We sell school and home-study goods and want to add an illuminated desk globe: a lit ball on a stand, turned by hand on a tilted axis. It is for teaching by day and serves as a soft lamp in the evening.

1. Volume is 30,000 a year. Works cost should be no more than €15, complete with bulb and cord.
2. Our licensed map is drawn for a ball of 320 mm, within 2 mm.
3. The axis leans 23.5 degrees from upright, within 1 degree. The ball turns without limit under 1 N or less at the equator, and stays where it is left.
4. A pupil can read the latitude of any place from 55 degrees south to 70 degrees north, to within 3 degrees.
5. It fits a shelf space 450 mm high, 370 mm wide and 370 mm deep, cord aside.
6. Mass is no more than 1.05 kg with the cord, as freight is charged by weight.
7. The whole map glows softly. The lamp is our stock LED candle bulb: E14 cap, 230 V, 2.8 W, 37 mm across and 100 mm long. The user changes it without tools.
8. It is for dry rooms, IP20, double insulated, with no earth. It has a 1.5 m cord with a flat CEE 7/16 plug, and a switch within reach of a seated user. The cord withstands a pull of 60 N, and turning the ball must not twist it.
9. It stays upright on a slope of 6 degrees in every direction.
10. A hand leaning on top of the ball with 100 N does no lasting damage.
11. It should look like a classic study globe: a dark turned-wood foot and warm metal.

Our works has wood and metal turning, milling, tube bending, press work, laser cutting, plastics moulding and forming, printing, plating, painting and assembly. Casting, glass and springs come from regional suppliers, and electrical parts and fasteners from catalogues.

# The design

**What has to turn, and what must not**

The ball must turn for ever and the cord must not twist. If the lamp turned with the ball I would need slip rings at 230 V. I keep bulb, holder and cord still on the polar axis and let only the ball turn round them. The cord then leaves at the south pole.

Something must hold that axis at 23.5 degrees. A stub at the south pole alone would do it, but it gives no place for a latitude scale and leaves the ball on one short bearing. A full ring holds both poles, but has twice the metal, and freight mass is limited. I choose a half ring, a meridian from pole to pole, with the scale on its outer face.

The shelf allows 450 mm. The top of the north pin's head lies 168 mm above the ball's centre, so the centre could be 282 mm up. A high ball tips more easily, so I put it at 240 mm: 37 mm to the base's top, 28 mm of cone, and 175 mm to the meridian's outer face.

**A hand on the ball**

The 100 N load sizes the meridian. With the ball's own 5 N, 105 N x cos 23.5 = 96 N acts along the axis, which passes 69 mm from the stand bolt. That is 6.6 N m in the short arm. Across the axis, 105 x sin 23.5 = 42 N is shared by the two poles, and the ball presses the north pin with 21 N, 316 mm from the bolt: 6.6 N m in the long arm. The strip is 18 x 6 mm aluminium, and a 6.8 mm square bolt hole leaves 11.2 mm: 6,600 / (11.2 x 6² / 6) = 98 MPa. The alloy, 6082-T6, yields at about 250 MPa.

Stiffness matters as much. I estimate that the ends spring open by about 11 mm, still to be tested. The north pin reaches 17 mm into the ball, so it stays in. At 5 mm thick the opening would be about 19 mm, and the pin would come out. Steel of 20 x 4 mm is as stiff, but weighs 0.34 kg against 0.16 kg, too much for the freight mass. Solid brass has half the stiffness of steel, so at that size it would open about 22 mm, and it costs more. Anodising gives the aluminium a brass colour.

The inner face is 9 mm from the ball. The bolt's low head takes up part of that and leaves 5.3 mm at rest.

The laser engraves the scale and cuts the blank in one set-up. The strip is then rolled, drilled, tapped, spot-faced and anodised. Marks stand every 2 degrees, with longer ones every 10.

**A ball that glows**

Paper gores pasted by hand on a blown ball are too much labour at 30,000 a year and €15. I print the map flat on PVC, with figured parallels every 5 degrees, then vacuum form it into two half balls, and mould a shell behind each. Translucent SAN bonds to PVC. The film is 0.25 mm and the shell 1.2 mm. Gated at the pole, the melt runs 250 mm, or 208 wall thicknesses, which is long but even all round.

The halves meet in a tapered lap inside the wall, so no flange casts a shadow. A lug in a notch lines up the two maps. Cement holds the joint, and a 4.5 mm tape covers it as the equator line.

**Bearings that come apart by hand**

The south opening must pass the bulb aslant, so it is 60 mm wide. Its collar rests on the flange of a bearing disc and runs round six fins with 0.25 mm of play a side. With friction of 0.3, the axial load gives 4.7 x 0.3 x 31 / 160 = 0.27 N at the equator, and the side load adds about 0.1 N. The ball is balanced about its axis, so friction holds it where it stops.

If someone lifts the globe by its ball, the meridian springs open by an estimated 1.4 mm, more if it is jerked. The fins are 12 mm high and lean inward, so the ball slides back to its seat.

The disc also carries the holder. A hexagon nipple sits in a matching pocket, two keys straddle the strip, and an M4 screw fixes the disc. It is moulded in flame-retardant PC-ABS, as it touches the lamp set.

At the north, an acetal pin passes through the meridian into the ball. A bead on it snaps into four fingers inside a loose spacer, which limits the ball's end play to 0.9 mm. To change the bulb, the user pulls the pin, slides out the spacer, tips the ball away from the meridian and lifts it off. I aim for a pull of about 25 N.

**Cord and stand**

The cord grip is a stock bushing for panels up to 2.4 mm. The meridian is too thick for it, so a spot face thins the strip to 2 mm there. Flats in the hole stop it twisting. The cord's sheath runs unbroken into the holder, past the metal of meridian and nipple. Holder, nipple, bulb, switch, cord with plug, feet and fasteners are all bought.

A turned beech base of this outline would weigh about 0.8 kg. A hollow ABS moulding with 1.8 mm walls, lacquered dark, weighs about 0.12 kg and costs less. The cone is drawn from 0.8 mm aluminium and anodised in a copper colour. Its saddle top fits the meridian's curve and stops it swivelling. One M6 carriage bolt clamps meridian, cone and base. At 2 N m it pulls about 1.7 kN, so a boss and eight gussets inside the cone share it over about 130 mm², at 13 MPa. ABS creeps under a lasting load, so how much of the clamping force remains must be tested before release.

**Putting it together**

The shells are cemented and taped. Nipple and holder go on the disc, and the disc on the meridian. The cord is threaded and wired, and the grip snapped in. Feet go into the base, then cone and meridian are stacked and bolted. The bulb is fitted, the ball is tipped over it and swung upright, and spacer and pin close the north end.

**Check against the brief**

1. Cost: not costed. Film-backed mouldings, the plastic base and stock electrical parts serve it; the aluminium of point 6 and its anodising, which our works would buy in, must be priced with them.
2. Ball: met, 320 mm, or 320.4 mm over the tape.
3. Axis and turning: met by calculation, 23.5 degrees and about 0.4 N.
4. Latitude: met by the map's figured parallels. They stand every 5 degrees, which puts any place within 2.5; on the ball's open side 55 degrees south lies only 55 - 23.5 = 31.5 degrees below level. The meridian's scale alone would miss it in the south. From about 10 to 70 degrees north its nearest mark is within 1 degree, and an eye 20 degrees off square adds 2. Further south the leaning scale turns downward, to 78.5 degrees below level at 55 degrees south, so the globe would have to be picked up to read it. The scale has no figures, so the pupil counts its long marks from the equator.
5. Shelf: met, 408 mm high, 335 mm wide and 320.4 mm deep.
6. Mass: met by calculation at nominal walls only, with 0.04 kg to spare. Ball 0.53, meridian 0.16, base and cone 0.13, lamp set and fasteners 0.08, cord and switch 0.11 make 1.01 kg, to be weighed on first samples, as lacquer and cement come on top and a shell 0.1 mm thicker would add 0.03 kg. In steel, a meridian as stiff would be 0.18 kg heavier and the cone 0.02 kg, and the globe would miss at 1.21 kg.
7. Light: to be tested. The bulb's opal part lies 27 to 81 mm south of the centre, so the north may be dimmer. The map also ends at the south opening, near 79 degrees south, so it isn't whole; the buyer must be asked whether it may be cut there. The bulb change needs no tools, but I estimate only about 1.5 mm between opening and bulb, to be tried on first samples.
8. Electrical: laid out for double insulation and IP20, both to be tested; the cord can't twist. It is bought 1.5 m long with a flat CEE 7/16 plug. The switch sits in the cord, within reach on the desk. The 60 N pull is to be tested, with the grip in the thinned aluminium. Its 6 mm head sits 4 mm deep there, so it must also be tried whether pliers still close it.
9. Slope: met. The centre of mass is about 191 mm up and 76 mm inside the nearest line between feet, so it tips at about 22 degrees.
10. Hand load: the meridian meets it by calculation, at 98 MPa against a yield of about 250 MPa. Its opening, the ball's thin wall and the estimated 1.5 mm left over the bolt head are to be tested.
11. Look: met by the stepped dark base, copper-coloured cone and brass-coloured meridian.

The weak spot is a sideways push. With no ballast, 9 N x 76 / 240 = about 3 N at the ball's mid-height lifts the feet. Ballast would cure it, but the mass leaves only 0.04 kg for it. This stays open: a wider base would help, and the shelf has room for it, but it adds mass too, so the buyer must be asked whether the globe may weigh more.

design.py (build123d, millimetres) builds the pieces and their assembly, and ends with product, the parts list, where each made piece names the folder of its shop programs. Its other words: bodies: what moves as one, the first standing still; joins: how the copies of a body hold; joints: a tree, each at 0 in the pose drawn; cables: drawn only; order: each copy with the way it comes from, and how far; show: about six seconds of the product at work; in_place: wound, tied or threaded where it sits; yearly: how many are made in a year; spec: the ratings, loads, sizes and flows of such a product; turn: leaves its place by turning.

FILE: design.py
"""Illuminated desk globe: a translucent ball turns round a fixed lamp, between the ends of a half meridian."""
import math

from build123d import *


UP = (Align.CENTER, Align.CENTER, Align.MIN)
DOWN = (Align.CENTER, Align.CENTER, Align.MAX)
DRAFT = 0.5  # degrees, on ribs, bores and seats
SLOPE = math.tan(math.radians(DRAFT))

# Ball. The pieces on the polar axis have their origin at the ball's centre, with z to the north.
BALL_R = 160
TILT = 23.5
FILM_T, FILM_TRIM = 0.25, 0.5  # the map film ends short of the equator, under the tape
FILM_NOTCH = 3  # in each polar hole; keys the map in the shell's mould
SHELL_T = 1.2
SHELL_R = BALL_R - FILM_T
INNER_R = SHELL_R - SHELL_T
LAP_H, LAP_LAND, GLUE_GAP = 2.2, 0.4, 0.05  # tapered lap within the wall, which centres the halves and lies under the tape
LAP_KEY_W, LAP_KEY_PLAY, LAP_KEY_FLANK = 10, 0.1, 60  # a lug in a notch of the lap brings the two maps in line
HUB_D, HUB_H, HUB_BORE = 8, 5, 4.8  # north bearing
HUB_TOP = BALL_R + 0.2
OPENING_D = 60  # passes a C37 candle bulb aslant, so that the ball lifts off past the meridian's tip
COLLAR_D, COLLAR_H, COLLAR_Z = OPENING_D + 3, 3.5, -157.5  # south bearing
GATE_WEB = 2  # closes each pole in the mould and is cut out after
TAPE_W, TAPE_T = 4.5, 0.2

# Meridian
ARC_R, ARC_T, ARC_W = 169, 6, 18
ARC_OUT = ARC_R + ARC_T
ARC_END = 12  # the rounded ends pass the poles by this radius
NORTH_HOLE, SQUARE_HOLE = 5.8, 6.8  # for the necks of the north pin and of a DIN 603 M6 bolt
GRIP_HOLE, GRIP_FLATS = 11.1, 10  # the cord grip's hole, whose flats keep the cord from twisting
GRIP_SEAT_D, GRIP_SEAT_T = 15, 2  # a spot face thins the strip there, so that the grip snaps behind it
GRIP_Z = -ARC_R - GRIP_SEAT_T
SCREW_X = -21  # tapped for the bearing disc's screw, which a driver reaches past the lamp holder
TICK_W, TICK_DEEP, TICK_SHORT, TICK_LONG, TICK_EDGE = 0.2, 0.3, 4, 8, 1  # latitude scale on the outer face
TICK_STEP, TICK_LONG_STEP, TICK_LAST = 2, 10, 80  # degrees of latitude

# Base, with z from the table
BASE_R, BASE_Z, BASE_TOP = 111, 1, 37
BASE_WALL = 1.8  # a hollow moulding
BASE_STEPS = [  # outline from the skirt up: radius, height, rounding
    (110, 16, 9), (101, 17.5, 0.5), (100.5, 22, 3), (90, 26, 4), (89.5, 33, 2.5), (86.5, 33.5, 0.4), (86, BASE_TOP, 2.5)]
RIB_COUNT, RIB_T, RIB_H, RIB_RING_R = 12, 1.1, 11, 14
BOSS_D, BOSS_BORE, BOSS_MOUTH = 12.6, 8, 0.4  # takes the bolt's pull inside the cone
GUSSET_COUNT, GUSSET_T, GUSSET_R = 8, 2, 12  # share that pull with the boss
RING_R, RING_H = 27.4, 1.5  # centres the cone
FOOT_COUNT, FOOT_R, FOOT_SOCKET = 6, 103, 6
FOOT_D, FOOT_H, FOOT_STEM, FOOT_BARB, FOOT_BARB_H, FOOT_BARBS = 10, 2, 5.4, 6.6, 2, 3  # push-in rubber feet

# Cone
CONE_D, CONE_TOP_D, CONE_H, CONE_BULGE = 58, 33, 28, 1.5
CONE_T, CONE_EDGE = 0.8, 1.6  # sheet, and the radius inside the top edge
BOSS_H = CONE_H - CONE_T
CENTRE_Z = BASE_TOP + CONE_H + ARC_OUT

# North pin: it passes through the meridian and snaps into the spacer
PIN_HEAD_D, PIN_HEAD_H, PIN_HEAD_ROUND = 14, 6.5, 4.5
PIN_HOLLOW_D, PIN_CROWN, PIN_RIB, PIN_RIB_ANGLE = 9, 2, 1, 30  # the head is hollow, and four ribs tie it to the neck
PIN_NECK_D, PIN_NECK_L = NORTH_HOLE - 0.2, ARC_T  # a parallel seat, which hands the ball's side load to the meridian
PIN_D, PIN_L, PIN_POINT = 4.5, 32, 0.6  # plain journal, which stays in the ball when the meridian springs open
BEAD_Z, BEAD_H, BEAD_LEAD = -12.5, 0.4, 1.2  # the bead holds at 45 degrees, and lets go at a pull of about 25 N

# North spacer: the collar between meridian and ball
SPACER_D, END_PLAY = 11, 0.9
SPACER_WALL, SPACER_BORE = 1, PIN_NECK_D + 0.2
SPACER_PLAY = 0.3  # it hangs on the bead this far below the meridian, so that it also snaps home on a thick strip
FINGER_T, FINGER_SLIT, FINGER_ROOT, FINGER_PLAY = 0.8, 1.5, 0.3, 0.05  # four fingers inside it close behind the pin's bead

# Bearing disc: carries the ball on its flange and the lamp holder on its seat
DISC_D, DISC_NECK_D = COLLAR_D + 3, 24
DISC_WALL, DISC_RIM, DISC_RIB = 2.2, 1.8, 1.8
KEY_L, KEY_H, KEY_PLAY = 8, 1.5, 0.3  # two keys straddle the meridian, so the lamp can't turn on it
SCREW_BOSS, SCREW_HOLE, HEEL_R = 8.5, 4.3, 31  # a rib runs on from the boss as a heel on the meridian
FIN_COUNT, FIN_GAP = 6, 120  # the ball runs round fins; its rim dips into their gap as it is tipped off
FIN_H, FIN_TOP, FIN_LEAN, FIN_PLAY = 12, 8, 15, 0.25  # their ends lean, and lead a lifted ball back to its seat
SEAT_D, SEAT_HOLE, SEAT_Z, POCKET_PLAY = 21, 10.4, COLLAR_Z + 3.2, 0.15  # a hexagon pocket under the seat holds the nipple's head

# Bought parts
BOLT_HEAD_D, BOLT_HEAD_H = 16, 3.5  # DIN 603 M6
BOLT_D, BOLT_PITCH, BOLT_L, BOLT_THREAD_L, BOLT_SHANK, BOLT_NECK_H = 6, 1, 50, 18, 5.35, 4
WASHER_D, WASHER_HOLE, WASHER_T = 20, 6.4, 1.5  # penny washer
NUT_AF, NUT_H, NUT_INSERT_H = 10, 5.2, 1.8  # ISO 7040
SCREW_D, SCREW_PITCH, SCREW_L, SCREW_HEAD_D, SCREW_HEAD_H = 4, 0.7, 16, 8, 3.1  # ISO 7045
LAMP_THREAD, LAMP_PITCH = 10, 1  # M10x1 lamp thread
NIPPLE_L, NIPPLE_BORE, NIPPLE_AF, NIPPLE_HEAD_H = 10, 7.5, 14, 3
SET_SCREW_D, SET_SCREW_L, SET_SCREW_Z = 3, 4, 4  # ISO 4026, locks the holder on the nipple
E14, E14_PITCH = 14, 2.82  # Edison thread
CORD_D, CORE_D = 6.2, 2.2

# Cord grip: a strain relief bushing for panels of 0.8 to 2.4 mm, which snaps into the meridian
GRIP_HEAD_D, GRIP_HEAD_W, GRIP_HEAD_H = 14.1, 12.4, 6
GRIP_NECK, GRIP_TAIL, GRIP_BARB, GRIP_PLAY = 2.5, 9, 0.5, 0.1
GRIP_BORE = 6  # pinches the cord

# E14 lamp holder with an M10x1 entry
LAMP_HOLDER_H = 53  # height
LAMP_HOLDER_D = 31  # widest diameter, of the cap
LAMP_HOLDER_CAP_H = 26  # entry's face to the cap's rim, where a shade seats
LAMP_HOLDER_SKIRT = 28  # skirt's outside thread, for the shade ring
LAMP_HOLDER_SHELL = 14.1  # bore of the screw shell
LAMP_HOLDER_DEEP = 26  # mouth to the middle contact
LAMP_HOLDER_ENTRY = 10  # entry thread diameter
LAMP_HOLDER_ENTRY_H = 10  # entry thread depth

# C37 candle bulb with an E14 cap
LAMP_BULB_D = 37  # largest diameter
LAMP_BULB_L = 100  # length over all
LAMP_BULB_SCREW = 13.8  # cap's thread, outside
LAMP_BULB_CAPL = 21  # contact to the housing's lower end
LAMP_BULB_NECK = 17.5  # housing's diameter at the cap
LAMP_BULB_SEAM = 46  # contact to the seam between housing and globe
LAMP_BULB_WIDE = 56  # contact to the globe's widest place

# Cord switch
CORD_SWITCH_L = 68  # length along the cord
CORD_SWITCH_W = 27  # width at the middle
CORD_SWITCH_H = 19  # shell height
CORD_SWITCH_END_W = 13  # width at the ends
CORD_SWITCH_END_H = 13  # height at the ends
CORD_SWITCH_ROCKER_L = 17  # rocker length
CORD_SWITCH_ROCKER_W = 10  # rocker width
CORD_SWITCH_TILT = 8  # rocker tilt each way
CORD_SWITCH_CORD_W = 6.8  # cord entry, across
CORD_SWITCH_CORD_H = 6.8  # cord entry, high
CORD_SWITCH_ENTRY = 9  # depth of the entry to the cord clamp

# CEE 7/16 plug
PLUG_EURO_W = 35.3  # width of the body
PLUG_EURO_H = 13.7  # thickness of the body
PLUG_EURO_FLAT = 26.1  # width of its flat sides
PLUG_EURO_PIN = 4  # pin diameter
PLUG_EURO_PIN_L = 19  # pin length
PLUG_EURO_BARE = 9  # bare length at the pin's tip
PLUG_EURO_APART = 18.6  # pins at the face, centre to centre
PLUG_EURO_TIPS = 17.5  # pins at their tips, centre to centre
PLUG_EURO_BODY = 34  # length of the body behind its face
PLUG_EURO_SLEEVE = 18  # length of the bend relief
PLUG_EURO_CORD = [6.2, 6.2]  # cord width and thickness
PLUG_EURO_SHOWN = 60  # straight cord behind the plug


def rise(radius, r):
    """Height of a sphere at the distance r from its axis."""
    return math.sqrt(radius**2 - r**2)


def circle_near(builder, r, z):
    """The round edge of a turned form that lies nearest to radius r and height z."""
    return builder.edges().filter_by(GeomType.CIRCLE).filter_by(lambda edge: edge.is_closed).sort_by_distance((r, 0, z))[0]


def dome(radius, side=1):
    """Solid half ball, north (1) or south (-1) of the equator."""
    with BuildPart() as half:
        with BuildSketch(Plane.XZ):
            Circle(radius)
            Rectangle(radius, radius, align=(Align.MIN, Align.MIN if side > 0 else Align.MAX), mode=Mode.INTERSECT)
        revolve(axis=Axis.Z)
    return half.part


def film(side, hole):
    with BuildPart() as skin:
        add(dome(BALL_R, side))
        add(dome(SHELL_R, side), mode=Mode.SUBTRACT)
        Cylinder(hole / 2, 3 * BALL_R, mode=Mode.SUBTRACT)
        with Locations((0, hole / 2)):
            Cylinder(FILM_NOTCH / 2, 3 * BALL_R, mode=Mode.SUBTRACT)
        Cylinder(2 * BALL_R, 2 * FILM_TRIM, mode=Mode.SUBTRACT)
    return skin.part


def make_north_film():
    return film(1, HUB_D)


def make_south_film():
    return film(-1, COLLAR_D)


def lap(gap=0, play=0):
    """The cone on which the halves meet, less the key. The north half has a gap for cement, and play at the key."""
    with BuildPart() as cone:
        Cone(SHELL_R - LAP_LAND + gap, INNER_R + LAP_LAND + gap, LAP_H + gap, align=UP)
        with BuildSketch(Plane.XZ):
            Trapezoid(LAP_KEY_W - 2 * play, 2 * LAP_H, 180 - LAP_KEY_FLANK, align=(Align.CENTER, Align.MIN))
        extrude(amount=-BALL_R, mode=Mode.SUBTRACT)
    return cone.part


def make_north_shell(opened=True):
    with BuildPart() as shell:
        add(dome(SHELL_R))
        add(dome(INNER_R), mode=Mode.SUBTRACT)
        add(lap(GLUE_GAP, LAP_KEY_PLAY), mode=Mode.SUBTRACT)
        with Locations((0, 0, HUB_TOP)):
            Cylinder(HUB_D / 2, SHELL_T, align=DOWN)
            Cone(HUB_D / 2 - 0.1, HUB_D / 2, HUB_H, align=DOWN)
        fillet(circle_near(shell, HUB_D / 2, INNER_R), SHELL_T / 2)
        with Locations((0, 0, HUB_TOP - (0 if opened else GATE_WEB))):
            Cone(HUB_BORE / 2 + SLOPE * HUB_H, HUB_BORE / 2, HUB_H, align=DOWN, mode=Mode.SUBTRACT)
    return shell.part


def make_south_shell(opened=True):
    with BuildPart() as shell:
        add(dome(SHELL_R, -1))
        add(dome(INNER_R, -1), mode=Mode.SUBTRACT)
        add(lap())
        Cone(INNER_R, INNER_R + SLOPE * LAP_H, LAP_H, align=UP, mode=Mode.SUBTRACT)
        with Locations((0, 0, COLLAR_Z)):  # collar, whose end face carries the ball
            Cylinder(COLLAR_D / 2, SHELL_T, align=UP)
            Cone(COLLAR_D / 2, COLLAR_D / 2 - 0.1, COLLAR_H, align=UP)
            Cylinder(COLLAR_D / 2, COLLAR_H, align=DOWN, mode=Mode.SUBTRACT)
        fillet(circle_near(shell, COLLAR_D / 2, -rise(INNER_R, COLLAR_D / 2)), SHELL_T / 2)
        with Locations((0, 0, COLLAR_Z + (0 if opened else GATE_WEB))):
            Cone(OPENING_D / 2, OPENING_D / 2 + SLOPE * COLLAR_H, COLLAR_H, align=UP, mode=Mode.SUBTRACT)
    return shell.part


def make_equator_tape():
    with BuildPart() as tape:
        with BuildSketch():
            Circle(BALL_R + TAPE_T)
            Circle(BALL_R, mode=Mode.SUBTRACT)
        extrude(amount=TAPE_W / 2, both=True)
    return tape.part


def latitude(degrees):
    """Plane on the meridian's outer face, with z outward and y across the strip."""
    return Plane(Rot(0, degrees - 90, 0) * Pos(0, 0, ARC_OUT))


def make_meridian():
    with BuildPart() as arc:
        with BuildSketch(Plane.XZ):
            Circle(ARC_OUT)
            Circle(ARC_R, mode=Mode.SUBTRACT)
        extrude(amount=ARC_W / 2, both=True)
        with BuildSketch():  # half the ring stays, with a round end past each pole
            Rectangle(2 * ARC_OUT, 2 * ARC_END, align=(Align.MAX, Align.CENTER))
            Circle(ARC_END)
        extrude(amount=2 * ARC_OUT, both=True, mode=Mode.INTERSECT)
        with Locations(latitude(90)):
            Hole(NORTH_HOLE / 2, 2 * ARC_T)
        with Locations((SCREW_X, 0, -ARC_R)):
            Hole(SCREW_D / 2, 2 * ARC_T)
        with BuildSketch(latitude(-90)):
            Circle(GRIP_HOLE / 2)
            Rectangle(2 * GRIP_HOLE, GRIP_FLATS, mode=Mode.INTERSECT)
        extrude(amount=-2 * ARC_T, mode=Mode.SUBTRACT)
        with Locations((0, 0, GRIP_Z)):
            Cylinder(GRIP_SEAT_D / 2, ARC_T, align=DOWN, mode=Mode.SUBTRACT)
        with Locations(latitude(TILT - 90)):
            Box(SQUARE_HOLE, SQUARE_HOLE, 4 * ARC_T, mode=Mode.SUBTRACT)
        for length, step in ((TICK_LONG, TICK_LONG_STEP), (TICK_SHORT, TICK_STEP)):
            with Locations(*[latitude(lat) * Pos(0, TICK_EDGE + (length - ARC_W) / 2) for lat in range(-TICK_LAST, TICK_LAST + 1, step)]):
                Box(TICK_W, length, 2 * TICK_DEEP, mode=Mode.SUBTRACT)
    return arc.part


def base_outline():
    """Half section of the base, stepped like turned wood."""
    with BuildSketch(Plane.XZ) as outline:
        half = [(BASE_R, BASE_Z)] + [(r, z) for r, z, _ in BASE_STEPS]
        Polygon(*half, (0, BASE_TOP), (0, BASE_Z), align=None)
        for r, z, rounding in BASE_STEPS:
            fillet(vertices().sort_by_distance((r, z, 0))[0], rounding)
    return outline.sketch_local


def base_room():
    """The hollow under the base, less its ribs and the sockets of the feet."""
    ceiling = BASE_TOP - BASE_WALL
    with BuildPart() as hollow:
        with BuildSketch(Plane.XZ):
            add(base_outline())
            with Locations((0, BASE_Z)):
                Polygon((0, 0), (0, -5), (BASE_R + 0.1, -5), (BASE_R, 0), align=None)
            mirror(about=Plane.YZ)
            offset(amount=-BASE_WALL)
            with Locations((0, BASE_Z)):
                Rectangle(BASE_R, BASE_TOP, align=Align.MIN, mode=Mode.INTERSECT)
        revolve(axis=Axis.Z)
        with BuildSketch(Plane.XY.offset(ceiling)):
            Circle(RIB_RING_R + RIB_T)
            Circle(RIB_RING_R, mode=Mode.SUBTRACT)
        extrude(amount=-RIB_H, taper=DRAFT, mode=Mode.SUBTRACT)
        with BuildSketch(Plane.XY.offset(ceiling)):
            with PolarLocations(RIB_RING_R + RIB_T / 2, RIB_COUNT, 180 / RIB_COUNT):
                Rectangle(BASE_R - RIB_RING_R, RIB_T, align=(Align.MIN, Align.CENTER))
        extrude(amount=-RIB_H, taper=DRAFT, mode=Mode.SUBTRACT)
        with BuildSketch(Plane.XY.offset(FOOT_H)):
            with PolarLocations(FOOT_R, FOOT_COUNT):
                Circle(FOOT_SOCKET / 2 + RIB_T)
                Circle(FOOT_SOCKET / 2, mode=Mode.SUBTRACT)
        extrude(amount=ceiling, taper=-DRAFT, mode=Mode.SUBTRACT)
    return hollow.part


def make_base():
    with BuildPart() as base:
        with BuildSketch(Plane.XZ):
            add(base_outline())
        revolve(axis=Axis.Z)
        add(base_room(), mode=Mode.SUBTRACT)
        with BuildSketch(Plane.XY.offset(BASE_TOP)):
            Circle(RING_R)
            Circle(RING_R - RIB_T, mode=Mode.SUBTRACT)
        extrude(amount=RING_H, taper=2 * DRAFT)
        with Locations((0, 0, BASE_TOP)):
            Cone(BOSS_D / 2 + SLOPE * CONE_H, BOSS_D / 2, CONE_H, align=UP)
        with BuildSketch(Plane.XY.offset(BASE_TOP)):
            with PolarLocations(GUSSET_R, GUSSET_COUNT):
                Rectangle(GUSSET_R - BOSS_BORE / 2, GUSSET_T, align=(Align.MAX, Align.CENTER))
        extrude(amount=CONE_H, taper=DRAFT)
        with Locations((0, 0, CENTRE_Z)):  # bears under the cone's saddle
            Cylinder(ARC_OUT + CONE_T, CONE_D, rotation=(90, 0, 0), mode=Mode.SUBTRACT)
        with Locations((0, 0, BASE_TOP + BOSS_H - BOSS_MOUTH)):
            Cone(BOSS_BORE / 2 + SLOPE * (BOSS_H + BASE_WALL), BOSS_BORE / 2, BOSS_H + BASE_WALL, align=DOWN, mode=Mode.SUBTRACT)
            Cone(BOSS_BORE / 2, BOSS_BORE / 2 + 2 * BOSS_MOUTH, 2 * BOSS_MOUTH, align=UP, mode=Mode.SUBTRACT)  # clears the bolt's square neck
    return base.part


def cone_form(inset):
    """The cone as a solid, inset from its outer face. The top is a saddle for the meridian, which keeps it from swivelling."""
    foot, top = Vector(CONE_D / 2, 0), Vector(CONE_TOP_D / 2, CONE_H)
    flank = Edge.make_three_point_arc(foot, (foot + top) / 2 + (CONE_BULGE, 0), top)
    with BuildPart() as form:
        with BuildSketch(Plane.XZ):
            with Locations(flank.arc_center):
                Circle(flank.radius - inset)
            Rectangle(CONE_D, CONE_H + 2, align=Align.MIN, mode=Mode.INTERSECT)
        revolve(axis=Axis.Z)
        with Locations((0, 0, CONE_H + ARC_OUT)):
            Cylinder(ARC_OUT + inset, CONE_D, rotation=(90, 0, 0), mode=Mode.SUBTRACT)
        fillet(faces().sort_by(Axis.Z)[-1].edges(), CONE_EDGE + CONE_T - inset)
    return form.part


def make_cone():
    with BuildPart() as cone:
        add(cone_form(0))
        add(cone_form(CONE_T), mode=Mode.SUBTRACT)
        Box(SQUARE_HOLE, SQUARE_HOLE, 3 * CONE_H, mode=Mode.SUBTRACT)
    return cone.part


def make_north_pin():
    r, neck, ceiling = PIN_D / 2, PIN_NECK_D / 2, PIN_HEAD_H - PIN_CROWN
    journal = BEAD_Z - BEAD_H - BEAD_LEAD
    with BuildPart() as pin:
        Cylinder(PIN_HEAD_D / 2, PIN_HEAD_H, align=UP)
        fillet(edges().sort_by(Axis.Z)[-1], PIN_HEAD_ROUND)
        with BuildPart(mode=Mode.SUBTRACT):  # the hollow, less the ribs
            Cone(PIN_HOLLOW_D / 2, PIN_HOLLOW_D / 2 - SLOPE * ceiling, ceiling, align=UP)
            fillet(edges().sort_by(Axis.Z)[-1], PIN_RIB / 2)
            for angle in (-PIN_RIB_ANGLE, PIN_RIB_ANGLE):
                with BuildSketch(Plane.XY.offset(ceiling)):
                    Rectangle(PIN_HEAD_D, PIN_RIB, rotation=angle)
                extrude(amount=-ceiling, taper=DRAFT, mode=Mode.SUBTRACT)
        with BuildSketch(Plane.XZ):  # neck, waist, bead and journal
            Polygon((0, ceiling), (0, -PIN_L), (r - SLOPE * (PIN_L + journal), -PIN_L), (r, journal), (r + BEAD_H, BEAD_Z - BEAD_H), (r, BEAD_Z),
                    (neck, -PIN_NECK_L), (neck, 0), (neck + SLOPE * ceiling, ceiling), align=None)
        revolve(axis=Axis.Z)
        chamfer(edges().sort_by(Axis.Z)[0], PIN_POINT)
    return pin.part


def spacer_bore():
    """The funnel between the spacer's fingers, from its top face to their tips."""
    return Cone(PIN_D / 2 + FINGER_PLAY, SPACER_BORE / 2, FINGER_L, align=DOWN)


def make_north_spacer():
    r, hollow = SPACER_D / 2, SPACER_D / 2 - SPACER_WALL
    bore = spacer_bore()
    with BuildPart() as spacer:
        Cone(r - SLOPE * SPACER_L, r, SPACER_L, align=DOWN)
        with BuildPart(mode=Mode.SUBTRACT):  # the hollow, less the fingers
            with Locations((0, 0, -SPACER_WALL)):
                Cone(hollow + SLOPE * SPACER_L, hollow, SPACER_L, align=DOWN)
            Cone(PIN_D / 2 + FINGER_PLAY + FINGER_T, SPACER_BORE / 2 + FINGER_T, FINGER_L, align=DOWN, mode=Mode.SUBTRACT)
            fillet(faces().sort_by(Axis.Z)[-1].edges(), FINGER_ROOT)
            for angle in (0, 90):
                with BuildSketch(Plane.XY.offset(-SPACER_WALL)):
                    Rectangle(2 * hollow - FINGER_T, FINGER_SLIT, rotation=angle)
                extrude(amount=-FINGER_L, taper=-DRAFT)
        add(bore, mode=Mode.SUBTRACT)
    return spacer.part

def make_bearing_disc():
    neck, well, under = DISC_NECK_D / 2, DISC_NECK_D / 2 - DISC_WALL, COLLAR_Z - DISC_WALL
    fin_r = OPENING_D / 2 - FIN_PLAY
    fin_top = fin_r - FIN_H * math.tan(math.radians(FIN_LEAN))
    with BuildPart() as disc:
        with BuildSketch(Plane.XZ):
            Polygon((well + 0.1, -ARC_R), (neck - 0.1, -ARC_R), (neck, under), (DISC_D / 2 - 0.1, COLLAR_Z - DISC_RIM), (DISC_D / 2, COLLAR_Z),
                    (SEAT_D / 2 + 0.1, COLLAR_Z), (SEAT_D / 2, SEAT_Z), (0, SEAT_Z), (0, under), (well, under), align=None)
        revolve(axis=Axis.Z)
        fillet([circle_near(disc, neck, under), circle_near(disc, SEAT_D / 2, COLLAR_Z)], DISC_WALL / 4)
        with Locations((SCREW_X, 0, COLLAR_Z)):
            Cone(SCREW_BOSS / 2 - SLOPE * SCREW_L, SCREW_BOSS / 2, SCREW_L, align=DOWN)
        with BuildSketch(Plane.XY.offset(COLLAR_Z - DISC_RIM)):  # heel
            with Locations((-HEEL_R, 0)):
                Rectangle(HEEL_R - well - 1, DISC_RIB, align=(Align.MIN, Align.CENTER))
        extrude(amount=-ARC_R - COLLAR_Z, taper=DRAFT)
        Cylinder(ARC_R, 2 * DISC_D, rotation=(90, 0, 0), mode=Mode.INTERSECT)  # seats in the meridian's curve
        with BuildSketch(Plane.XY.offset(COLLAR_Z - DISC_RIM)):
            with GridLocations(0, ARC_W + 2 * KEY_PLAY + DISC_WALL, 1, 2):
                Rectangle(KEY_L, DISC_WALL)
        extrude(amount=DISC_RIM - COLLAR_Z - ARC_R - KEY_H, taper=DRAFT)
        with BuildPart():  # fins
            with BuildSketch(Plane.XY.offset(COLLAR_Z)):
                with PolarLocations(0, FIN_COUNT, FIN_GAP / 2, 360 - FIN_GAP, endpoint=True):
                    Rectangle(DISC_D / 2, DISC_RIB, align=(Align.MIN, Align.CENTER))
            extrude(amount=FIN_H, taper=DRAFT)
            with BuildSketch(Plane.XZ):
                Polygon((SEAT_D / 2 - 1, COLLAR_Z), (fin_r, COLLAR_Z), (fin_top, COLLAR_Z + FIN_H), (fin_top - FIN_TOP, COLLAR_Z + FIN_H), (SEAT_D / 2 - 1, SEAT_Z), align=None)
            revolve(axis=Axis.Z, mode=Mode.INTERSECT)
        with BuildSketch(Plane.XY.offset(SEAT_Z - DISC_WALL)):
            RegularPolygon(NIPPLE_AF / 2 + POCKET_PLAY, 6, major_radius=False)
        extrude(amount=under - SEAT_Z + DISC_WALL, taper=-DRAFT, mode=Mode.SUBTRACT)
        with Locations((0, 0, SEAT_Z)):
            Hole(SEAT_HOLE / 2)
        with Locations((SCREW_X, 0, COLLAR_Z)):
            Cone(SCREW_HOLE / 2 + SLOPE * SCREW_L, SCREW_HOLE / 2, SCREW_L, align=DOWN, mode=Mode.SUBTRACT)
    return disc.part


def make_foot():
    with BuildPart() as foot:
        Cylinder(FOOT_D / 2, FOOT_H, align=UP)
        fillet(edges().sort_by(Axis.Z)[0], 0.8)
        Cylinder(FOOT_STEM / 2, FOOT_H + FOOT_BARB_H, align=UP)
        with Locations([(0, 0, FOOT_H + (k + 1) * FOOT_BARB_H) for k in range(FOOT_BARBS)]):
            Cone(FOOT_BARB / 2, FOOT_STEM / 2, FOOT_BARB_H, align=UP)
    return foot.part


def make_stand_bolt():
    crown = (BOLT_HEAD_D**2 / 4 + BOLT_HEAD_H**2) / (2 * BOLT_HEAD_H)
    with BuildPart() as bolt:
        with Locations((0, 0, BOLT_HEAD_H - crown)):
            Sphere(crown)
        split(bisect_by=Plane.XY)
        Box(BOLT_D, BOLT_D, BOLT_NECK_H, align=DOWN)
        Cylinder(BOLT_SHANK / 2, BOLT_L, align=DOWN)
        with Locations((0, 0, -BOLT_L)):
            Cylinder(BOLT_D / 2, BOLT_THREAD_L, align=UP)
    return bolt.part


def ring(outside, bore, height):
    with BuildPart() as part:
        Cylinder(outside / 2, height, align=UP)
        Hole(bore / 2)
    return part.part


def hex_nut(flats, thread, height, insert):
    with BuildPart() as nut:
        with BuildSketch():
            RegularPolygon(flats / 2, 6, major_radius=False)
        extrude(amount=height)
        Cylinder(0.47 * flats, height + insert, align=UP)
        Hole(thread / 2)
    return nut.part


def make_disc_screw():
    with BuildPart() as screw:
        Cylinder(SCREW_HEAD_D / 2, SCREW_HEAD_H, align=UP)
        fillet(edges().sort_by(Axis.Z)[-1], SCREW_HEAD_H / 2)
        Cylinder(SCREW_D / 2, SCREW_L, align=DOWN)
        chamfer(edges().sort_by(Axis.Z)[0], SCREW_PITCH / 2)
        with Locations((0, 0, SCREW_HEAD_H)):  # cross recess
            for angle in (0, 90):
                Box(SCREW_D, 1, SCREW_HEAD_H, rotation=(0, 0, angle), mode=Mode.SUBTRACT)
    return screw.part


def make_lamp_nipple():
    with BuildPart() as nipple:
        with BuildSketch():
            RegularPolygon(NIPPLE_AF / 2, 6, major_radius=False)
        extrude(amount=-NIPPLE_HEAD_H)
        Cylinder(LAMP_THREAD / 2, NIPPLE_L, align=UP)
        Hole(NIPPLE_BORE / 2)
    return nipple.part


def make_set_screw():
    with BuildPart() as screw:
        Cylinder(SET_SCREW_D / 2, SET_SCREW_L, align=DOWN)
        chamfer(edges().sort_by(Axis.Z)[0], SET_SCREW_D / 8)
        with BuildSketch():
            RegularPolygon(SET_SCREW_D / 4, 6, major_radius=False)
        extrude(amount=-SET_SCREW_D / 2, mode=Mode.SUBTRACT)
    return screw.part


def make_cord_grip():
    r = GRIP_HOLE / 2
    with BuildPart() as grip:
        Cylinder(r - GRIP_PLAY, GRIP_NECK, align=DOWN)
        with Locations((0, 0, -GRIP_NECK)):
            Cone(r - 0.9, r + GRIP_BARB, GRIP_TAIL - GRIP_NECK, align=DOWN)  # snaps behind the meridian
        Box(2 * GRIP_HOLE, GRIP_FLATS - 2 * GRIP_PLAY, 2 * GRIP_TAIL, mode=Mode.INTERSECT)
        with BuildSketch():
            Circle(GRIP_HEAD_D / 2)
            Rectangle(GRIP_HEAD_D, GRIP_HEAD_W, mode=Mode.INTERSECT)
        extrude(amount=GRIP_HEAD_H)
        fillet(faces().sort_by(Axis.Z)[-1].edges(), 0.8)
        Hole(GRIP_BORE / 2)
        Box(2 * GRIP_HOLE, 0.3, GRIP_TAIL, align=DOWN, mode=Mode.SUBTRACT)  # split between the halves
        Box(GRIP_HEAD_D, 0.3, GRIP_HEAD_H, align=(Align.MAX, Align.CENTER, Align.MIN), mode=Mode.SUBTRACT)  # the other side of the head is their hinge
    return grip.part


def make_lamp_holder_body():
    floor = LAMP_HOLDER_H - LAMP_HOLDER_DEEP - 1.5
    with BuildPart() as body:
        with BuildSketch(Plane.XZ):
            with BuildLine():
                Polyline((LAMP_HOLDER_D / 2, LAMP_HOLDER_CAP_H - 12), (LAMP_HOLDER_D / 2, LAMP_HOLDER_CAP_H), (LAMP_HOLDER_SKIRT / 2, LAMP_HOLDER_CAP_H), (LAMP_HOLDER_SKIRT / 2, LAMP_HOLDER_H), (0, LAMP_HOLDER_H), (0, 0), (LAMP_HOLDER_ENTRY / 2 + 3, 0), (LAMP_HOLDER_ENTRY / 2 + 3, 7))
                RadiusArc((LAMP_HOLDER_ENTRY / 2 + 3, 7), (LAMP_HOLDER_D / 2, LAMP_HOLDER_CAP_H - 12), -LAMP_HOLDER_D * 0.45)
            make_face()
        revolve(axis=Axis.Z)
        Cylinder(LAMP_HOLDER_ENTRY / 2, LAMP_HOLDER_ENTRY_H, align=(Align.CENTER, Align.CENTER, Align.MIN), mode=Mode.SUBTRACT)
        with Locations((0, 0, floor)):
            Cylinder(LAMP_HOLDER_SHELL / 2 + 0.5, LAMP_HOLDER_H, align=(Align.CENTER, Align.CENTER, Align.MIN), mode=Mode.SUBTRACT)
        with Locations((0, 0, LAMP_HOLDER_H - 8)):  # wider mouth, round the bulb's neck
            Cylinder(LAMP_HOLDER_SKIRT / 2 - 3, 8, align=(Align.CENTER, Align.CENTER, Align.MIN), mode=Mode.SUBTRACT)
        for z in range(int(LAMP_HOLDER_CAP_H) + 4, int(LAMP_HOLDER_H) - 1, 3):  # thread for the shade ring, as grooves
            with Locations((0, 0, z)):
                Torus(LAMP_HOLDER_SKIRT / 2 + 0.2, 0.9, mode=Mode.SUBTRACT)
        with Locations(Location((LAMP_HOLDER_ENTRY / 2 + 2, 0, SET_SCREW_Z), (0, 90, 0))):
            Cylinder(SET_SCREW_D / 2, 6, mode=Mode.SUBTRACT)  # set screw's hole
    return body.part


def make_lamp_holder_contacts():
    floor = LAMP_HOLDER_H - LAMP_HOLDER_DEEP - 1.5
    with BuildPart() as contacts:
        with Locations((0, 0, floor + 4)):
            Cylinder(LAMP_HOLDER_SHELL / 2 + 0.45, LAMP_HOLDER_DEEP - 10.5, align=(Align.CENTER, Align.CENTER, Align.MIN))
            Cylinder(LAMP_HOLDER_SHELL / 2, LAMP_HOLDER_DEEP, align=(Align.CENTER, Align.CENTER, Align.MIN), mode=Mode.SUBTRACT)
        with Locations((0, 0, floor)):
            Cylinder(3.5, 1.5, align=(Align.CENTER, Align.CENTER, Align.MIN))
    return contacts.part


def make_lamp_bulb_cap():
    r = LAMP_BULB_SCREW / 2
    with BuildPart() as cap:
        with BuildSketch(Plane.XZ):
            with BuildLine():  # solder contact, sloping insulator, screw shell
                Polyline((0, 0), (0.3 * r, 0), (0.4 * r, 1.2), (0.5 * r, 1.2), (0.8 * r, 4), (r - 0.8, 4.4), (r, 6), (r, LAMP_BULB_CAPL), (r - 0.6, LAMP_BULB_CAPL), (r - 0.6, 6.4), (0, 6.4), close=True)
            make_face()
        revolve(axis=Axis.Z)
    return cap.part


def lamp_bulb_helper(grow):
    """The globe's outline, drawn in or out by grow, above the seam."""
    with BuildSketch(Plane.XZ) as half:
        with Locations((0, LAMP_BULB_WIDE)):
            Ellipse(LAMP_BULB_D / 2 + grow, LAMP_BULB_L - LAMP_BULB_WIDE + grow)
        with Locations((0, LAMP_BULB_SEAM)):
            Rectangle(LAMP_BULB_D, LAMP_BULB_L, align=(Align.MIN, Align.MIN), mode=Mode.INTERSECT)
    return half.sketch


def make_lamp_bulb_housing():
    k = (LAMP_BULB_WIDE - LAMP_BULB_SEAM) / (LAMP_BULB_L - LAMP_BULB_WIDE)
    rim = LAMP_BULB_D / 2 * math.sqrt(1 - k * k)
    slope = LAMP_BULB_D / 2 * k / (LAMP_BULB_L - LAMP_BULB_WIDE) / math.sqrt(1 - k * k)  # as the globe's at the seam
    with BuildPart() as housing:
        with BuildSketch(Plane.XZ):
            with BuildLine():
                side = Spline((LAMP_BULB_NECK / 2, LAMP_BULB_CAPL + 2), (rim, LAMP_BULB_SEAM), tangents=((0.1, 1), (slope, 1)))
                Polyline(side @ 0, (LAMP_BULB_NECK / 2, LAMP_BULB_CAPL), (0, LAMP_BULB_CAPL), (0, LAMP_BULB_SEAM), side @ 1)
            make_face()
        revolve(axis=Axis.Z)
    return housing.part


def make_lamp_bulb_globe():
    with BuildPart() as globe:
        add(revolve(lamp_bulb_helper(0), axis=Axis.Z, mode=Mode.PRIVATE))
        add(revolve(lamp_bulb_helper(-1.2), axis=Axis.Z, mode=Mode.PRIVATE), mode=Mode.SUBTRACT)
    return globe.part


def cord_switch_helper():
    """The closed shell, with a cord entry at each end."""
    with BuildPart() as shell:
        with BuildSketch():
            Rectangle(0.5 * CORD_SWITCH_L, CORD_SWITCH_W)
            Rectangle(CORD_SWITCH_L, CORD_SWITCH_END_W)
            make_hull()
            fillet([v for v in vertices() if abs(v.X) < 0.4 * CORD_SWITCH_L], 0.2 * CORD_SWITCH_L)
        extrude(amount=CORD_SWITCH_H)
        with BuildSketch(Plane.XZ):
            with Locations((0, CORD_SWITCH_H / 2)):
                Rectangle(0.6 * CORD_SWITCH_L, CORD_SWITCH_H)
                Rectangle(CORD_SWITCH_L, CORD_SWITCH_END_H)
            make_hull()
        extrude(amount=CORD_SWITCH_W, both=True, mode=Mode.INTERSECT)
        fillet(shell.edges(), 2.5)
        for side in (-1, 1):
            with BuildSketch(Plane((side * CORD_SWITCH_L / 2, 0, CORD_SWITCH_H / 2), (0, 1, 0), (-side, 0, 0))):
                RectangleRounded(CORD_SWITCH_CORD_W, CORD_SWITCH_CORD_H, 0.49 * CORD_SWITCH_CORD_H)
            extrude(amount=CORD_SWITCH_ENTRY, mode=Mode.SUBTRACT)
    return shell.part


def make_cord_switch_base():
    with BuildPart() as base:
        add(cord_switch_helper())
        with Locations((0, 0, CORD_SWITCH_H)):
            Box(2 * CORD_SWITCH_L, 2 * CORD_SWITCH_W, CORD_SWITCH_H, mode=Mode.SUBTRACT)
        with Locations((-0.23 * CORD_SWITCH_L, 0, 0), (0.23 * CORD_SWITCH_L, 0, 0)):  # sunk screws that hold the cover
            Cylinder(2.8, 4, mode=Mode.SUBTRACT)
            Box(4, 0.8, 6, mode=Mode.SUBTRACT)
    return base.part


def make_cord_switch_cover():
    pivot = CORD_SWITCH_H - 0.2 * CORD_SWITCH_ROCKER_L
    with BuildPart() as cover:
        add(cord_switch_helper())
        Box(2 * CORD_SWITCH_L, 2 * CORD_SWITCH_W, CORD_SWITCH_H, mode=Mode.SUBTRACT)
        with Locations((0, 0, CORD_SWITCH_H)):
            Box(CORD_SWITCH_ROCKER_L + 0.5, CORD_SWITCH_ROCKER_W + 0.4, CORD_SWITCH_H - 1, mode=Mode.SUBTRACT)
        with Locations(Location((0, 0, pivot), (90, 0, 0))):
            Cylinder(1.05, CORD_SWITCH_ROCKER_W + 2.4, mode=Mode.SUBTRACT)
    return cover.part


def make_cord_switch_rocker():
    r, pivot = CORD_SWITCH_ROCKER_L / 2, CORD_SWITCH_H - 0.2 * CORD_SWITCH_ROCKER_L
    with BuildPart() as rocker:
        with BuildSketch(Plane.XZ):
            with Locations(Location((0, pivot, 0), (0, 0, CORD_SWITCH_TILT))):
                Circle(r)
                Polygon((-r, -1.5), (r, -1.5), (r, 0.58 * r), (0, 0.46 * r), (-r, 0.58 * r), align=None, mode=Mode.INTERSECT)
        extrude(amount=CORD_SWITCH_ROCKER_W / 2, both=True)
        with Locations(Location((0, 0, pivot), (90, 0, 0))):
            Cylinder(1, CORD_SWITCH_ROCKER_W + 2)
    return rocker.part


def plug_euro_helper(z, width, flat, height):
    with BuildSketch(Plane.XY.offset(z)) as outline:
        w, f, h = width / 2 + 0.4, flat / 2, height / 2  # 0.4: what the rounding takes off
        Polygon((-w, 0), (-f, -h), (f, -h), (w, 0), (f, h), (-f, h), align=None)
        fillet(outline.vertices(), 2)
    return outline.sketch


def make_plug_euro_plug():
    lean = math.degrees(math.atan((PLUG_EURO_APART - PLUG_EURO_TIPS) / 2 / PLUG_EURO_PIN_L))  # the pins lean together, to spring in the socket
    with BuildPart() as plug:
        add(extrude(plug_euro_helper(0, PLUG_EURO_W, PLUG_EURO_FLAT, PLUG_EURO_H), PLUG_EURO_BODY * 0.55))
        add(loft([plug_euro_helper(PLUG_EURO_BODY * 0.55, PLUG_EURO_W, PLUG_EURO_FLAT, PLUG_EURO_H), plug_euro_helper(PLUG_EURO_BODY, 17, 11, 10)]))
        for side in (-1, 1):
            with Locations(Location((side * PLUG_EURO_APART / 2, 0, 0), (0, side * lean, 0))):
                Cylinder(PLUG_EURO_PIN / 2 - 0.12, PLUG_EURO_PIN_L, align=(Align.CENTER, Align.CENTER, Align.MAX))  # insulated up to the bare tip
                with Locations((0, 0, PLUG_EURO_BARE - PLUG_EURO_PIN_L)):
                    Cylinder(PLUG_EURO_PIN / 2, PLUG_EURO_BARE, align=(Align.CENTER, Align.CENTER, Align.MAX))
        fillet(plug.edges().filter_by_position(Axis.Z, -PLUG_EURO_PIN_L - 1, -PLUG_EURO_PIN_L + 0.5), PLUG_EURO_PIN * 0.35)
        with BuildSketch(Plane.XY.offset(PLUG_EURO_BODY)):
            RectangleRounded(PLUG_EURO_CORD[0] + 2, PLUG_EURO_CORD[1] + 2, PLUG_EURO_CORD[1] / 2 + 0.9)
        extrude(amount=PLUG_EURO_SLEEVE)
        for k in range(4):
            with BuildSketch(Plane.XY.offset(PLUG_EURO_BODY + (k + 0.3) * PLUG_EURO_SLEEVE / 4)):
                RectangleRounded(PLUG_EURO_CORD[0] + 4 - 0.3 * k, PLUG_EURO_CORD[1] + 4 - 0.3 * k, PLUG_EURO_CORD[1] / 2 + 1)
            extrude(amount=0.5 * PLUG_EURO_SLEEVE / 4)
        with BuildSketch(Plane.XY.offset(PLUG_EURO_BODY + PLUG_EURO_SLEEVE)):
            RectangleRounded(*PLUG_EURO_CORD, PLUG_EURO_CORD[1] / 2 - 0.02)
        extrude(amount=PLUG_EURO_SHOWN)
    return plug.part


# Places
POLAR = Pos(0, 0, CENTRE_Z) * Rot(0, -TILT, 0)
FLIP = Rot(180, 0, 0)
SPACER_Z = rise(ARC_R, SPACER_D / 2) - SPACER_PLAY
SPACER_L = SPACER_Z + SPACER_PLAY - rise(BALL_R, SPACER_D / 2 - SPACER_WALL) - END_PLAY
FINGER_L = SPACER_Z - ARC_OUT - BEAD_Z
HOLDER_CONTACT_Z = LAMP_HOLDER_H - LAMP_HOLDER_DEEP
BULB_Z = SEAT_Z + HOLDER_CONTACT_Z
ROCKER_Z = CORD_SWITCH_H - 0.2 * CORD_SWITCH_ROCKER_L
SWITCH_AT = Vector(400, 85, 0)  # the switch lies on the table
PLUG_AT = Vector(385, 185, PLUG_EURO_H / 2)
AXIS = tuple(Plane(POLAR).z_dir)
SOUTH = tuple(-Plane(POLAR).z_dir)


def polar(z, x=0):
    """Place on the polar axis, z north of the ball's centre."""
    return POLAR * Pos(x, 0, z)


def point(z, x=0):
    return tuple(polar(z, x).position)


if __name__ == "__main__":
    foot = make_foot()
    assembly = Compound(children=[
        Location() * make_base(),  # Base-1
        *[place * foot for place in PolarLocations(FOOT_R, FOOT_COUNT)],  # Foot
        Pos(0, 0, BASE_TOP) * make_cone(),  # Cone-1
        POLAR * make_meridian(),  # Meridian-1
        Pos(0, 0, CENTRE_Z - rise(ARC_R, BOLT_HEAD_D / 2)) * make_stand_bolt(),  # Stand bolt-1
        Pos(0, 0, BASE_TOP - BASE_WALL) * FLIP * ring(WASHER_D, WASHER_HOLE, WASHER_T),  # Stand washer-1
        Pos(0, 0, BASE_TOP - BASE_WALL - WASHER_T) * FLIP * hex_nut(NUT_AF, BOLT_D, NUT_H, NUT_INSERT_H),  # Stand nut-1
        POLAR * make_north_shell(),  # North shell-1
        POLAR * make_south_shell(),  # South shell-1
        POLAR * make_north_film(),  # North film-1
        POLAR * make_south_film(),  # South film-1
        POLAR * make_equator_tape(),  # Equator tape-1
        polar(ARC_OUT) * make_north_pin(),  # North pin-1
        polar(SPACER_Z) * make_north_spacer(),  # North spacer-1
        POLAR * make_bearing_disc(),  # Bearing disc-1
        polar(COLLAR_Z, SCREW_X) * make_disc_screw(),  # Disc screw-1
        polar(GRIP_Z) * FLIP * make_cord_grip(),  # Cord grip-1
        polar(SEAT_Z - DISC_WALL) * make_lamp_nipple(),  # Lamp nipple-1
        polar(SEAT_Z) * make_lamp_holder_body(),  # Lamp holder-1
        polar(SEAT_Z) * make_lamp_holder_contacts(),  # Lamp holder contacts-1
        polar(SEAT_Z + SET_SCREW_Z, LAMP_THREAD / 2 + SET_SCREW_L) * Rot(0, 90, 0) * make_set_screw(),  # Holder set screw-1
        polar(BULB_Z) * make_lamp_bulb_cap(),  # Bulb cap-1
        polar(BULB_Z) * make_lamp_bulb_housing(),  # Bulb housing-1
        polar(BULB_Z) * make_lamp_bulb_globe(),  # Bulb globe-1
        Pos(SWITCH_AT) * make_cord_switch_base(),  # Switch base-1
        Pos(SWITCH_AT) * make_cord_switch_cover(),  # Switch cover-1
        Pos(SWITCH_AT) * make_cord_switch_rocker(),  # Switch rocker-1
        Plane(PLUG_AT, (0, 1, 0), (1, 0, 0)) * make_plug_euro_plug(),  # Plug-1
    ])


def thread(male, d, pitch, start, end):
    return {"male": male, "d": d, "pitch": pitch, "from": [0, 0, start], "to": [0, 0, end]}


def made(folder, material, finish, **more):
    return {"folder": folder, "material": material, "finish": finish, **more}


def bought(name, material, finish, grams, *threads):
    return {"bought": name, "material": material, "finish": finish, "grams": grams, "threads": list(threads)}


def cable(d, finish, *through):
    return {"d": d, "finish": finish, "through": [["stand", list(at), list(way)] for at, way in through]}


def put(*copies, way=AXIS, travel=30):
    return {"put": list(copies), "from": list(way), "travel": travel}


PARCHMENT = "#f2e47e translucent opal plastic"
BULB = "lamp bulb C37 E14, LED 2.8 W, 250 lm, 230 V"
HOLDER = "lamp holder E14, M10x1 entry, 250 V, 2 A"
SWITCH = "in-line cord switch, 2 A 250 V, single-pole, round cord"
X, Z, BELOW = (1, 0, 0), (0, 0, 1), (0, 0, -1)
FEET = [f"Foot-{k + 1}" for k in range(FOOT_COUNT)]
SWITCH_CLAMP = Vector(CORD_SWITCH_L / 2 - CORD_SWITCH_ENTRY, 0, 0)

SWITCH_MIDDLE = SWITCH_AT + (0, 0, CORD_SWITCH_H / 2)
SHEATH_END = SEAT_Z + LAMP_HOLDER_ENTRY_H + 2  # class II, without earth: the sheath runs unbroken through the nylon grip and the nipple into the holder
EAST = tuple(Plane(POLAR).x_dir)
DISC_THREAD = {"male": False, "d": SCREW_D, "pitch": SCREW_PITCH, "from": [SCREW_X, 0, -rise(ARC_R, SCREW_X)], "to": [SCREW_X, 0, -rise(ARC_OUT, SCREW_X)]}
SET_SCREW_THREAD = {"male": False, "d": SET_SCREW_D, "pitch": 0.5, "from": [LAMP_THREAD / 2 + 3, 0, SET_SCREW_Z], "to": [LAMP_THREAD / 2, 0, SET_SCREW_Z]}

# For a new bulb the north pin is pulled and the spacer taken out; the ball then tips away from the meridian and lifts off, while lamp and cord stay
TIP_ANGLE, TIP_X, TIP_Z = 48, 44, COLLAR_Z + 15
LIFT_MOVES = [(-6, 10), (0, 32), (6, 20), (200, 200)]  # across and along the axis: past the holder, the bulb's waist and its tip

product = {
    "name": "Illuminated desk globe",
    "yearly": 30000,
    "pieces": {
        "Base": made("base", "ABS", "#2e160c paint"),
        "Cone": made("cone", "aluminium 1050", "copper"),  # anodised in this colour, as is the meridian in brass
        "Meridian": made("meridian", "aluminium 6082-T6", "brass", threads=[DISC_THREAD]),
        "North shell": made("north_shell", "SAN", PARCHMENT),  # SAN welds to the PVC film in the mould
        "South shell": made("south_shell", "SAN", PARCHMENT),
        "North film": made("north_film", "PVC", PARCHMENT),
        "South film": made("south_film", "PVC", PARCHMENT),
        "Equator tape": made("equator_tape", "PVC", "#3a2a14 plastic", flexible=True),
        "North pin": made("north_pin", "acetal (POM)", "black plastic"),
        "North spacer": made("north_spacer", "acetal (POM)", "black plastic"),
        "Bearing disc": made("bearing_disc", "PC-ABS V0", "black plastic"),
        "Foot": bought("push-in rubber foot 10 x 2, barbed stem for a 6 mm hole", "rubber", "black rubber", 0.4),
        "Stand bolt": bought("carriage bolt M6 x 50, DIN 603, class 4.6", "steel", "blackened steel", 12.2, thread(True, BOLT_D, BOLT_PITCH, -BOLT_L, BOLT_THREAD_L - BOLT_L)),
        "Stand washer": bought("large or penny washer M6, 20 x 1.5, zinc steel", "mild steel", "zinc steel", 3.3),
        "Stand nut": {"bought": "ISO7040 M6"},
        "Disc screw": {"bought": f"ISO7045 M{SCREW_D}x{SCREW_L}"},
        "Cord grip": bought("strain relief bushing, hole 11.1 x 10, round cord 6", "pa6", "black plastic", 1.17),
        "Lamp nipple": bought("hexagon-head lamp nipple M10x1 x 10, hexagon 14, zinc plated steel", "zinc steel", "zinc steel", 5, thread(True, LAMP_THREAD, LAMP_PITCH, 0, NIPPLE_L)),
        "Holder set screw": {"bought": f"ISO4026 M{SET_SCREW_D}x{SET_SCREW_L}"},
        "Lamp holder": bought(HOLDER, "pbt, glass-filled", "white plastic", 15, thread(False, LAMP_THREAD, LAMP_PITCH, 0, LAMP_HOLDER_ENTRY_H), SET_SCREW_THREAD),
        "Lamp holder contacts": bought(HOLDER, "brass", "brass", 4, thread(False, E14, E14_PITCH, LAMP_HOLDER_H - 8, HOLDER_CONTACT_Z + 4)),
        "Bulb cap": bought(BULB, "brass, nickel-plated", "nickel", 3, thread(True, E14, E14_PITCH, 6, LAMP_BULB_CAPL - 2)),
        "Bulb housing": bought(BULB, "pbt over aluminium", "white plastic", 8.5),
        "Bulb globe": bought(BULB, "pc", "opal white", 8.5),
        "Switch base": bought(SWITCH, "pc", "black plastic", 9.1),
        "Switch cover": bought(SWITCH, "pc", "black plastic", 5.6),
        "Switch rocker": bought(SWITCH, "pc", "black plastic", 1.7),
        "Plug": bought("European flat mains plug 2.5 A, 1.5 m round cord 2 x 0.75 mm2", "pvc", "black plastic", 96),
    },
    "bodies": {
        "stand": ["Base-1"],
        "ball": ["North shell-1", "South shell-1", "North film-1", "South film-1", "Equator tape-1"],
        "rocker": ["Switch rocker-1"],
    },
    "joins": [
        ["North shell-1", "North film-1", "overmould"],
        ["South shell-1", "South film-1", "overmould"],
        ["North shell-1", "South shell-1", "glue"],
        ["Equator tape-1", "North film-1", "glue"],
        ["Equator tape-1", "South film-1", "glue"],
        ["North pin-1", "North spacer-1", "snap"],
        ["Cord grip-1", "Meridian-1", "snap"],
        *[[foot, "Base-1", "press"] for foot in FEET],
    ],
    "joints": [
        {"name": "spin", "type": "hinge", "on": "stand", "moves": "ball", "at": point(0), "axis": AXIS},
        {"name": "switch", "type": "hinge", "on": "stand", "moves": "rocker", "at": SWITCH_AT + (0, 0, ROCKER_Z), "axis": [0, 1, 0], "range": [0, 2 * CORD_SWITCH_TILT]},
    ],
    "cables": [
        cable(CORD_D, "black rubber", (point(SHEATH_END), SOUTH), (point(GRIP_Z - GRIP_HEAD_H), SOUTH), ((88, 2, 66), (1, 0.15, -0.4)), ((140, 14, 47), (1, 0.2, -0.33)),
              ((210, 30, 22), (1, 0.25, -0.35)), ((295, 60, CORD_D / 2), (1, 0.4, 0)), (SWITCH_MIDDLE - (CORD_SWITCH_L / 2, 0, 0), X), (SWITCH_MIDDLE - SWITCH_CLAMP, X)),
        cable(CORD_D, "black rubber", (SWITCH_MIDDLE + SWITCH_CLAMP, X), (SWITCH_MIDDLE + (CORD_SWITCH_L / 2, 0, 0), X), ((535, 135, CORD_D / 2), (0, 1, 0)), (PLUG_AT + (PLUG_EURO_BODY + PLUG_EURO_SLEEVE + PLUG_EURO_SHOWN, 0, 0), (-1, 0, 0))),
        cable(CORE_D, "brown plastic", (point(SHEATH_END, -CORE_D / 2), AXIS), (point(BULB_Z - 1.5, -CORE_D / 2), AXIS)),  # live, to the centre contact
        cable(CORE_D, "blue plastic", (point(SHEATH_END, CORE_D / 2), AXIS), (point(BULB_Z + 2.5, LAMP_HOLDER_SHELL / 2 + 0.2), AXIS)),  # neutral, to the screw shell
    ],
    "order": [
        {"group": "lamp", "steps": [
            {"put": ["Bearing disc-1"]},
            put("Lamp nipple-1", way=SOUTH),
            put("Lamp holder-1", "Lamp holder contacts-1"),
            put("Holder set screw-1", way=EAST)]},
        {"group": "arm", "steps": [  # the cord is threaded through meridian and nipple and wired to the holder; the grip then closes on it
            {"put": ["Meridian-1"]},
            put("@lamp"),
            put("Disc screw-1"),
            put("Cord grip-1", way=SOUTH)]},
        {"put": ["Base-1"]},
        put(*FEET, way=BELOW),
        put("Cone-1", way=Z, travel=40),
        put("@arm", way=Z),
        put("Stand bolt-1", way=Z, travel=60),
        put("Stand washer-1", way=BELOW, travel=40),
        put("Stand nut-1", way=BELOW, travel=40),  # tightened to 2 N m, as the boss is plastic
        put("Bulb cap-1", "Bulb housing-1", "Bulb globe-1", travel=40),
        {"group": "north", "steps": [{"put": ["North film-1"]}, put("North shell-1", way=SOUTH, travel=170)]},  # each shell is shot into its film in the mould
        {"group": "globe", "steps": [
            {"put": ["South film-1"]},
            put("South shell-1", travel=170),
            put("@north", travel=380),
            {"put": ["Equator tape-1"], "in_place": "wound"}]},
        {"put": ["@globe"], "turn": {"at": point(TIP_Z, TIP_X), "axis": [0, 1, 0], "angle": TIP_ANGLE},
         "path": [list(Vector(EAST) * across + Vector(AXIS) * along) for across, along in LIFT_MOVES]},
        put("North spacer-1", way=(0, -1, 0)),
        put("North pin-1", travel=35),
        put("Switch base-1", "Switch cover-1", "Switch rocker-1", way=Z),
        put("Plug-1", way=Z),
    ],
    "show": [
        {"move": {"switch": 2 * CORD_SWITCH_TILT}, "seconds": 0.5},
        {"light": True, "seconds": 1},
        {"move": {"spin": 360}, "seconds": 4.5},
    ],
    "spec": {
        "volts": 230, "watts": 2.8, "ip": 20, "grams": 1050,
        "loads": [{"on": "Cord grip-1", "newtons": 60, "way": SOUTH}, {"on": "North film-1", "newtons": 100, "way": BELOW, "at": [0, 0, CENTRE_Z + BALL_R]}],  # a pull on the cord, a hand on the ball
        "work": [{"drive": "spin", "by": "finger", "out": "spin", "travel": 360}],
    },
}
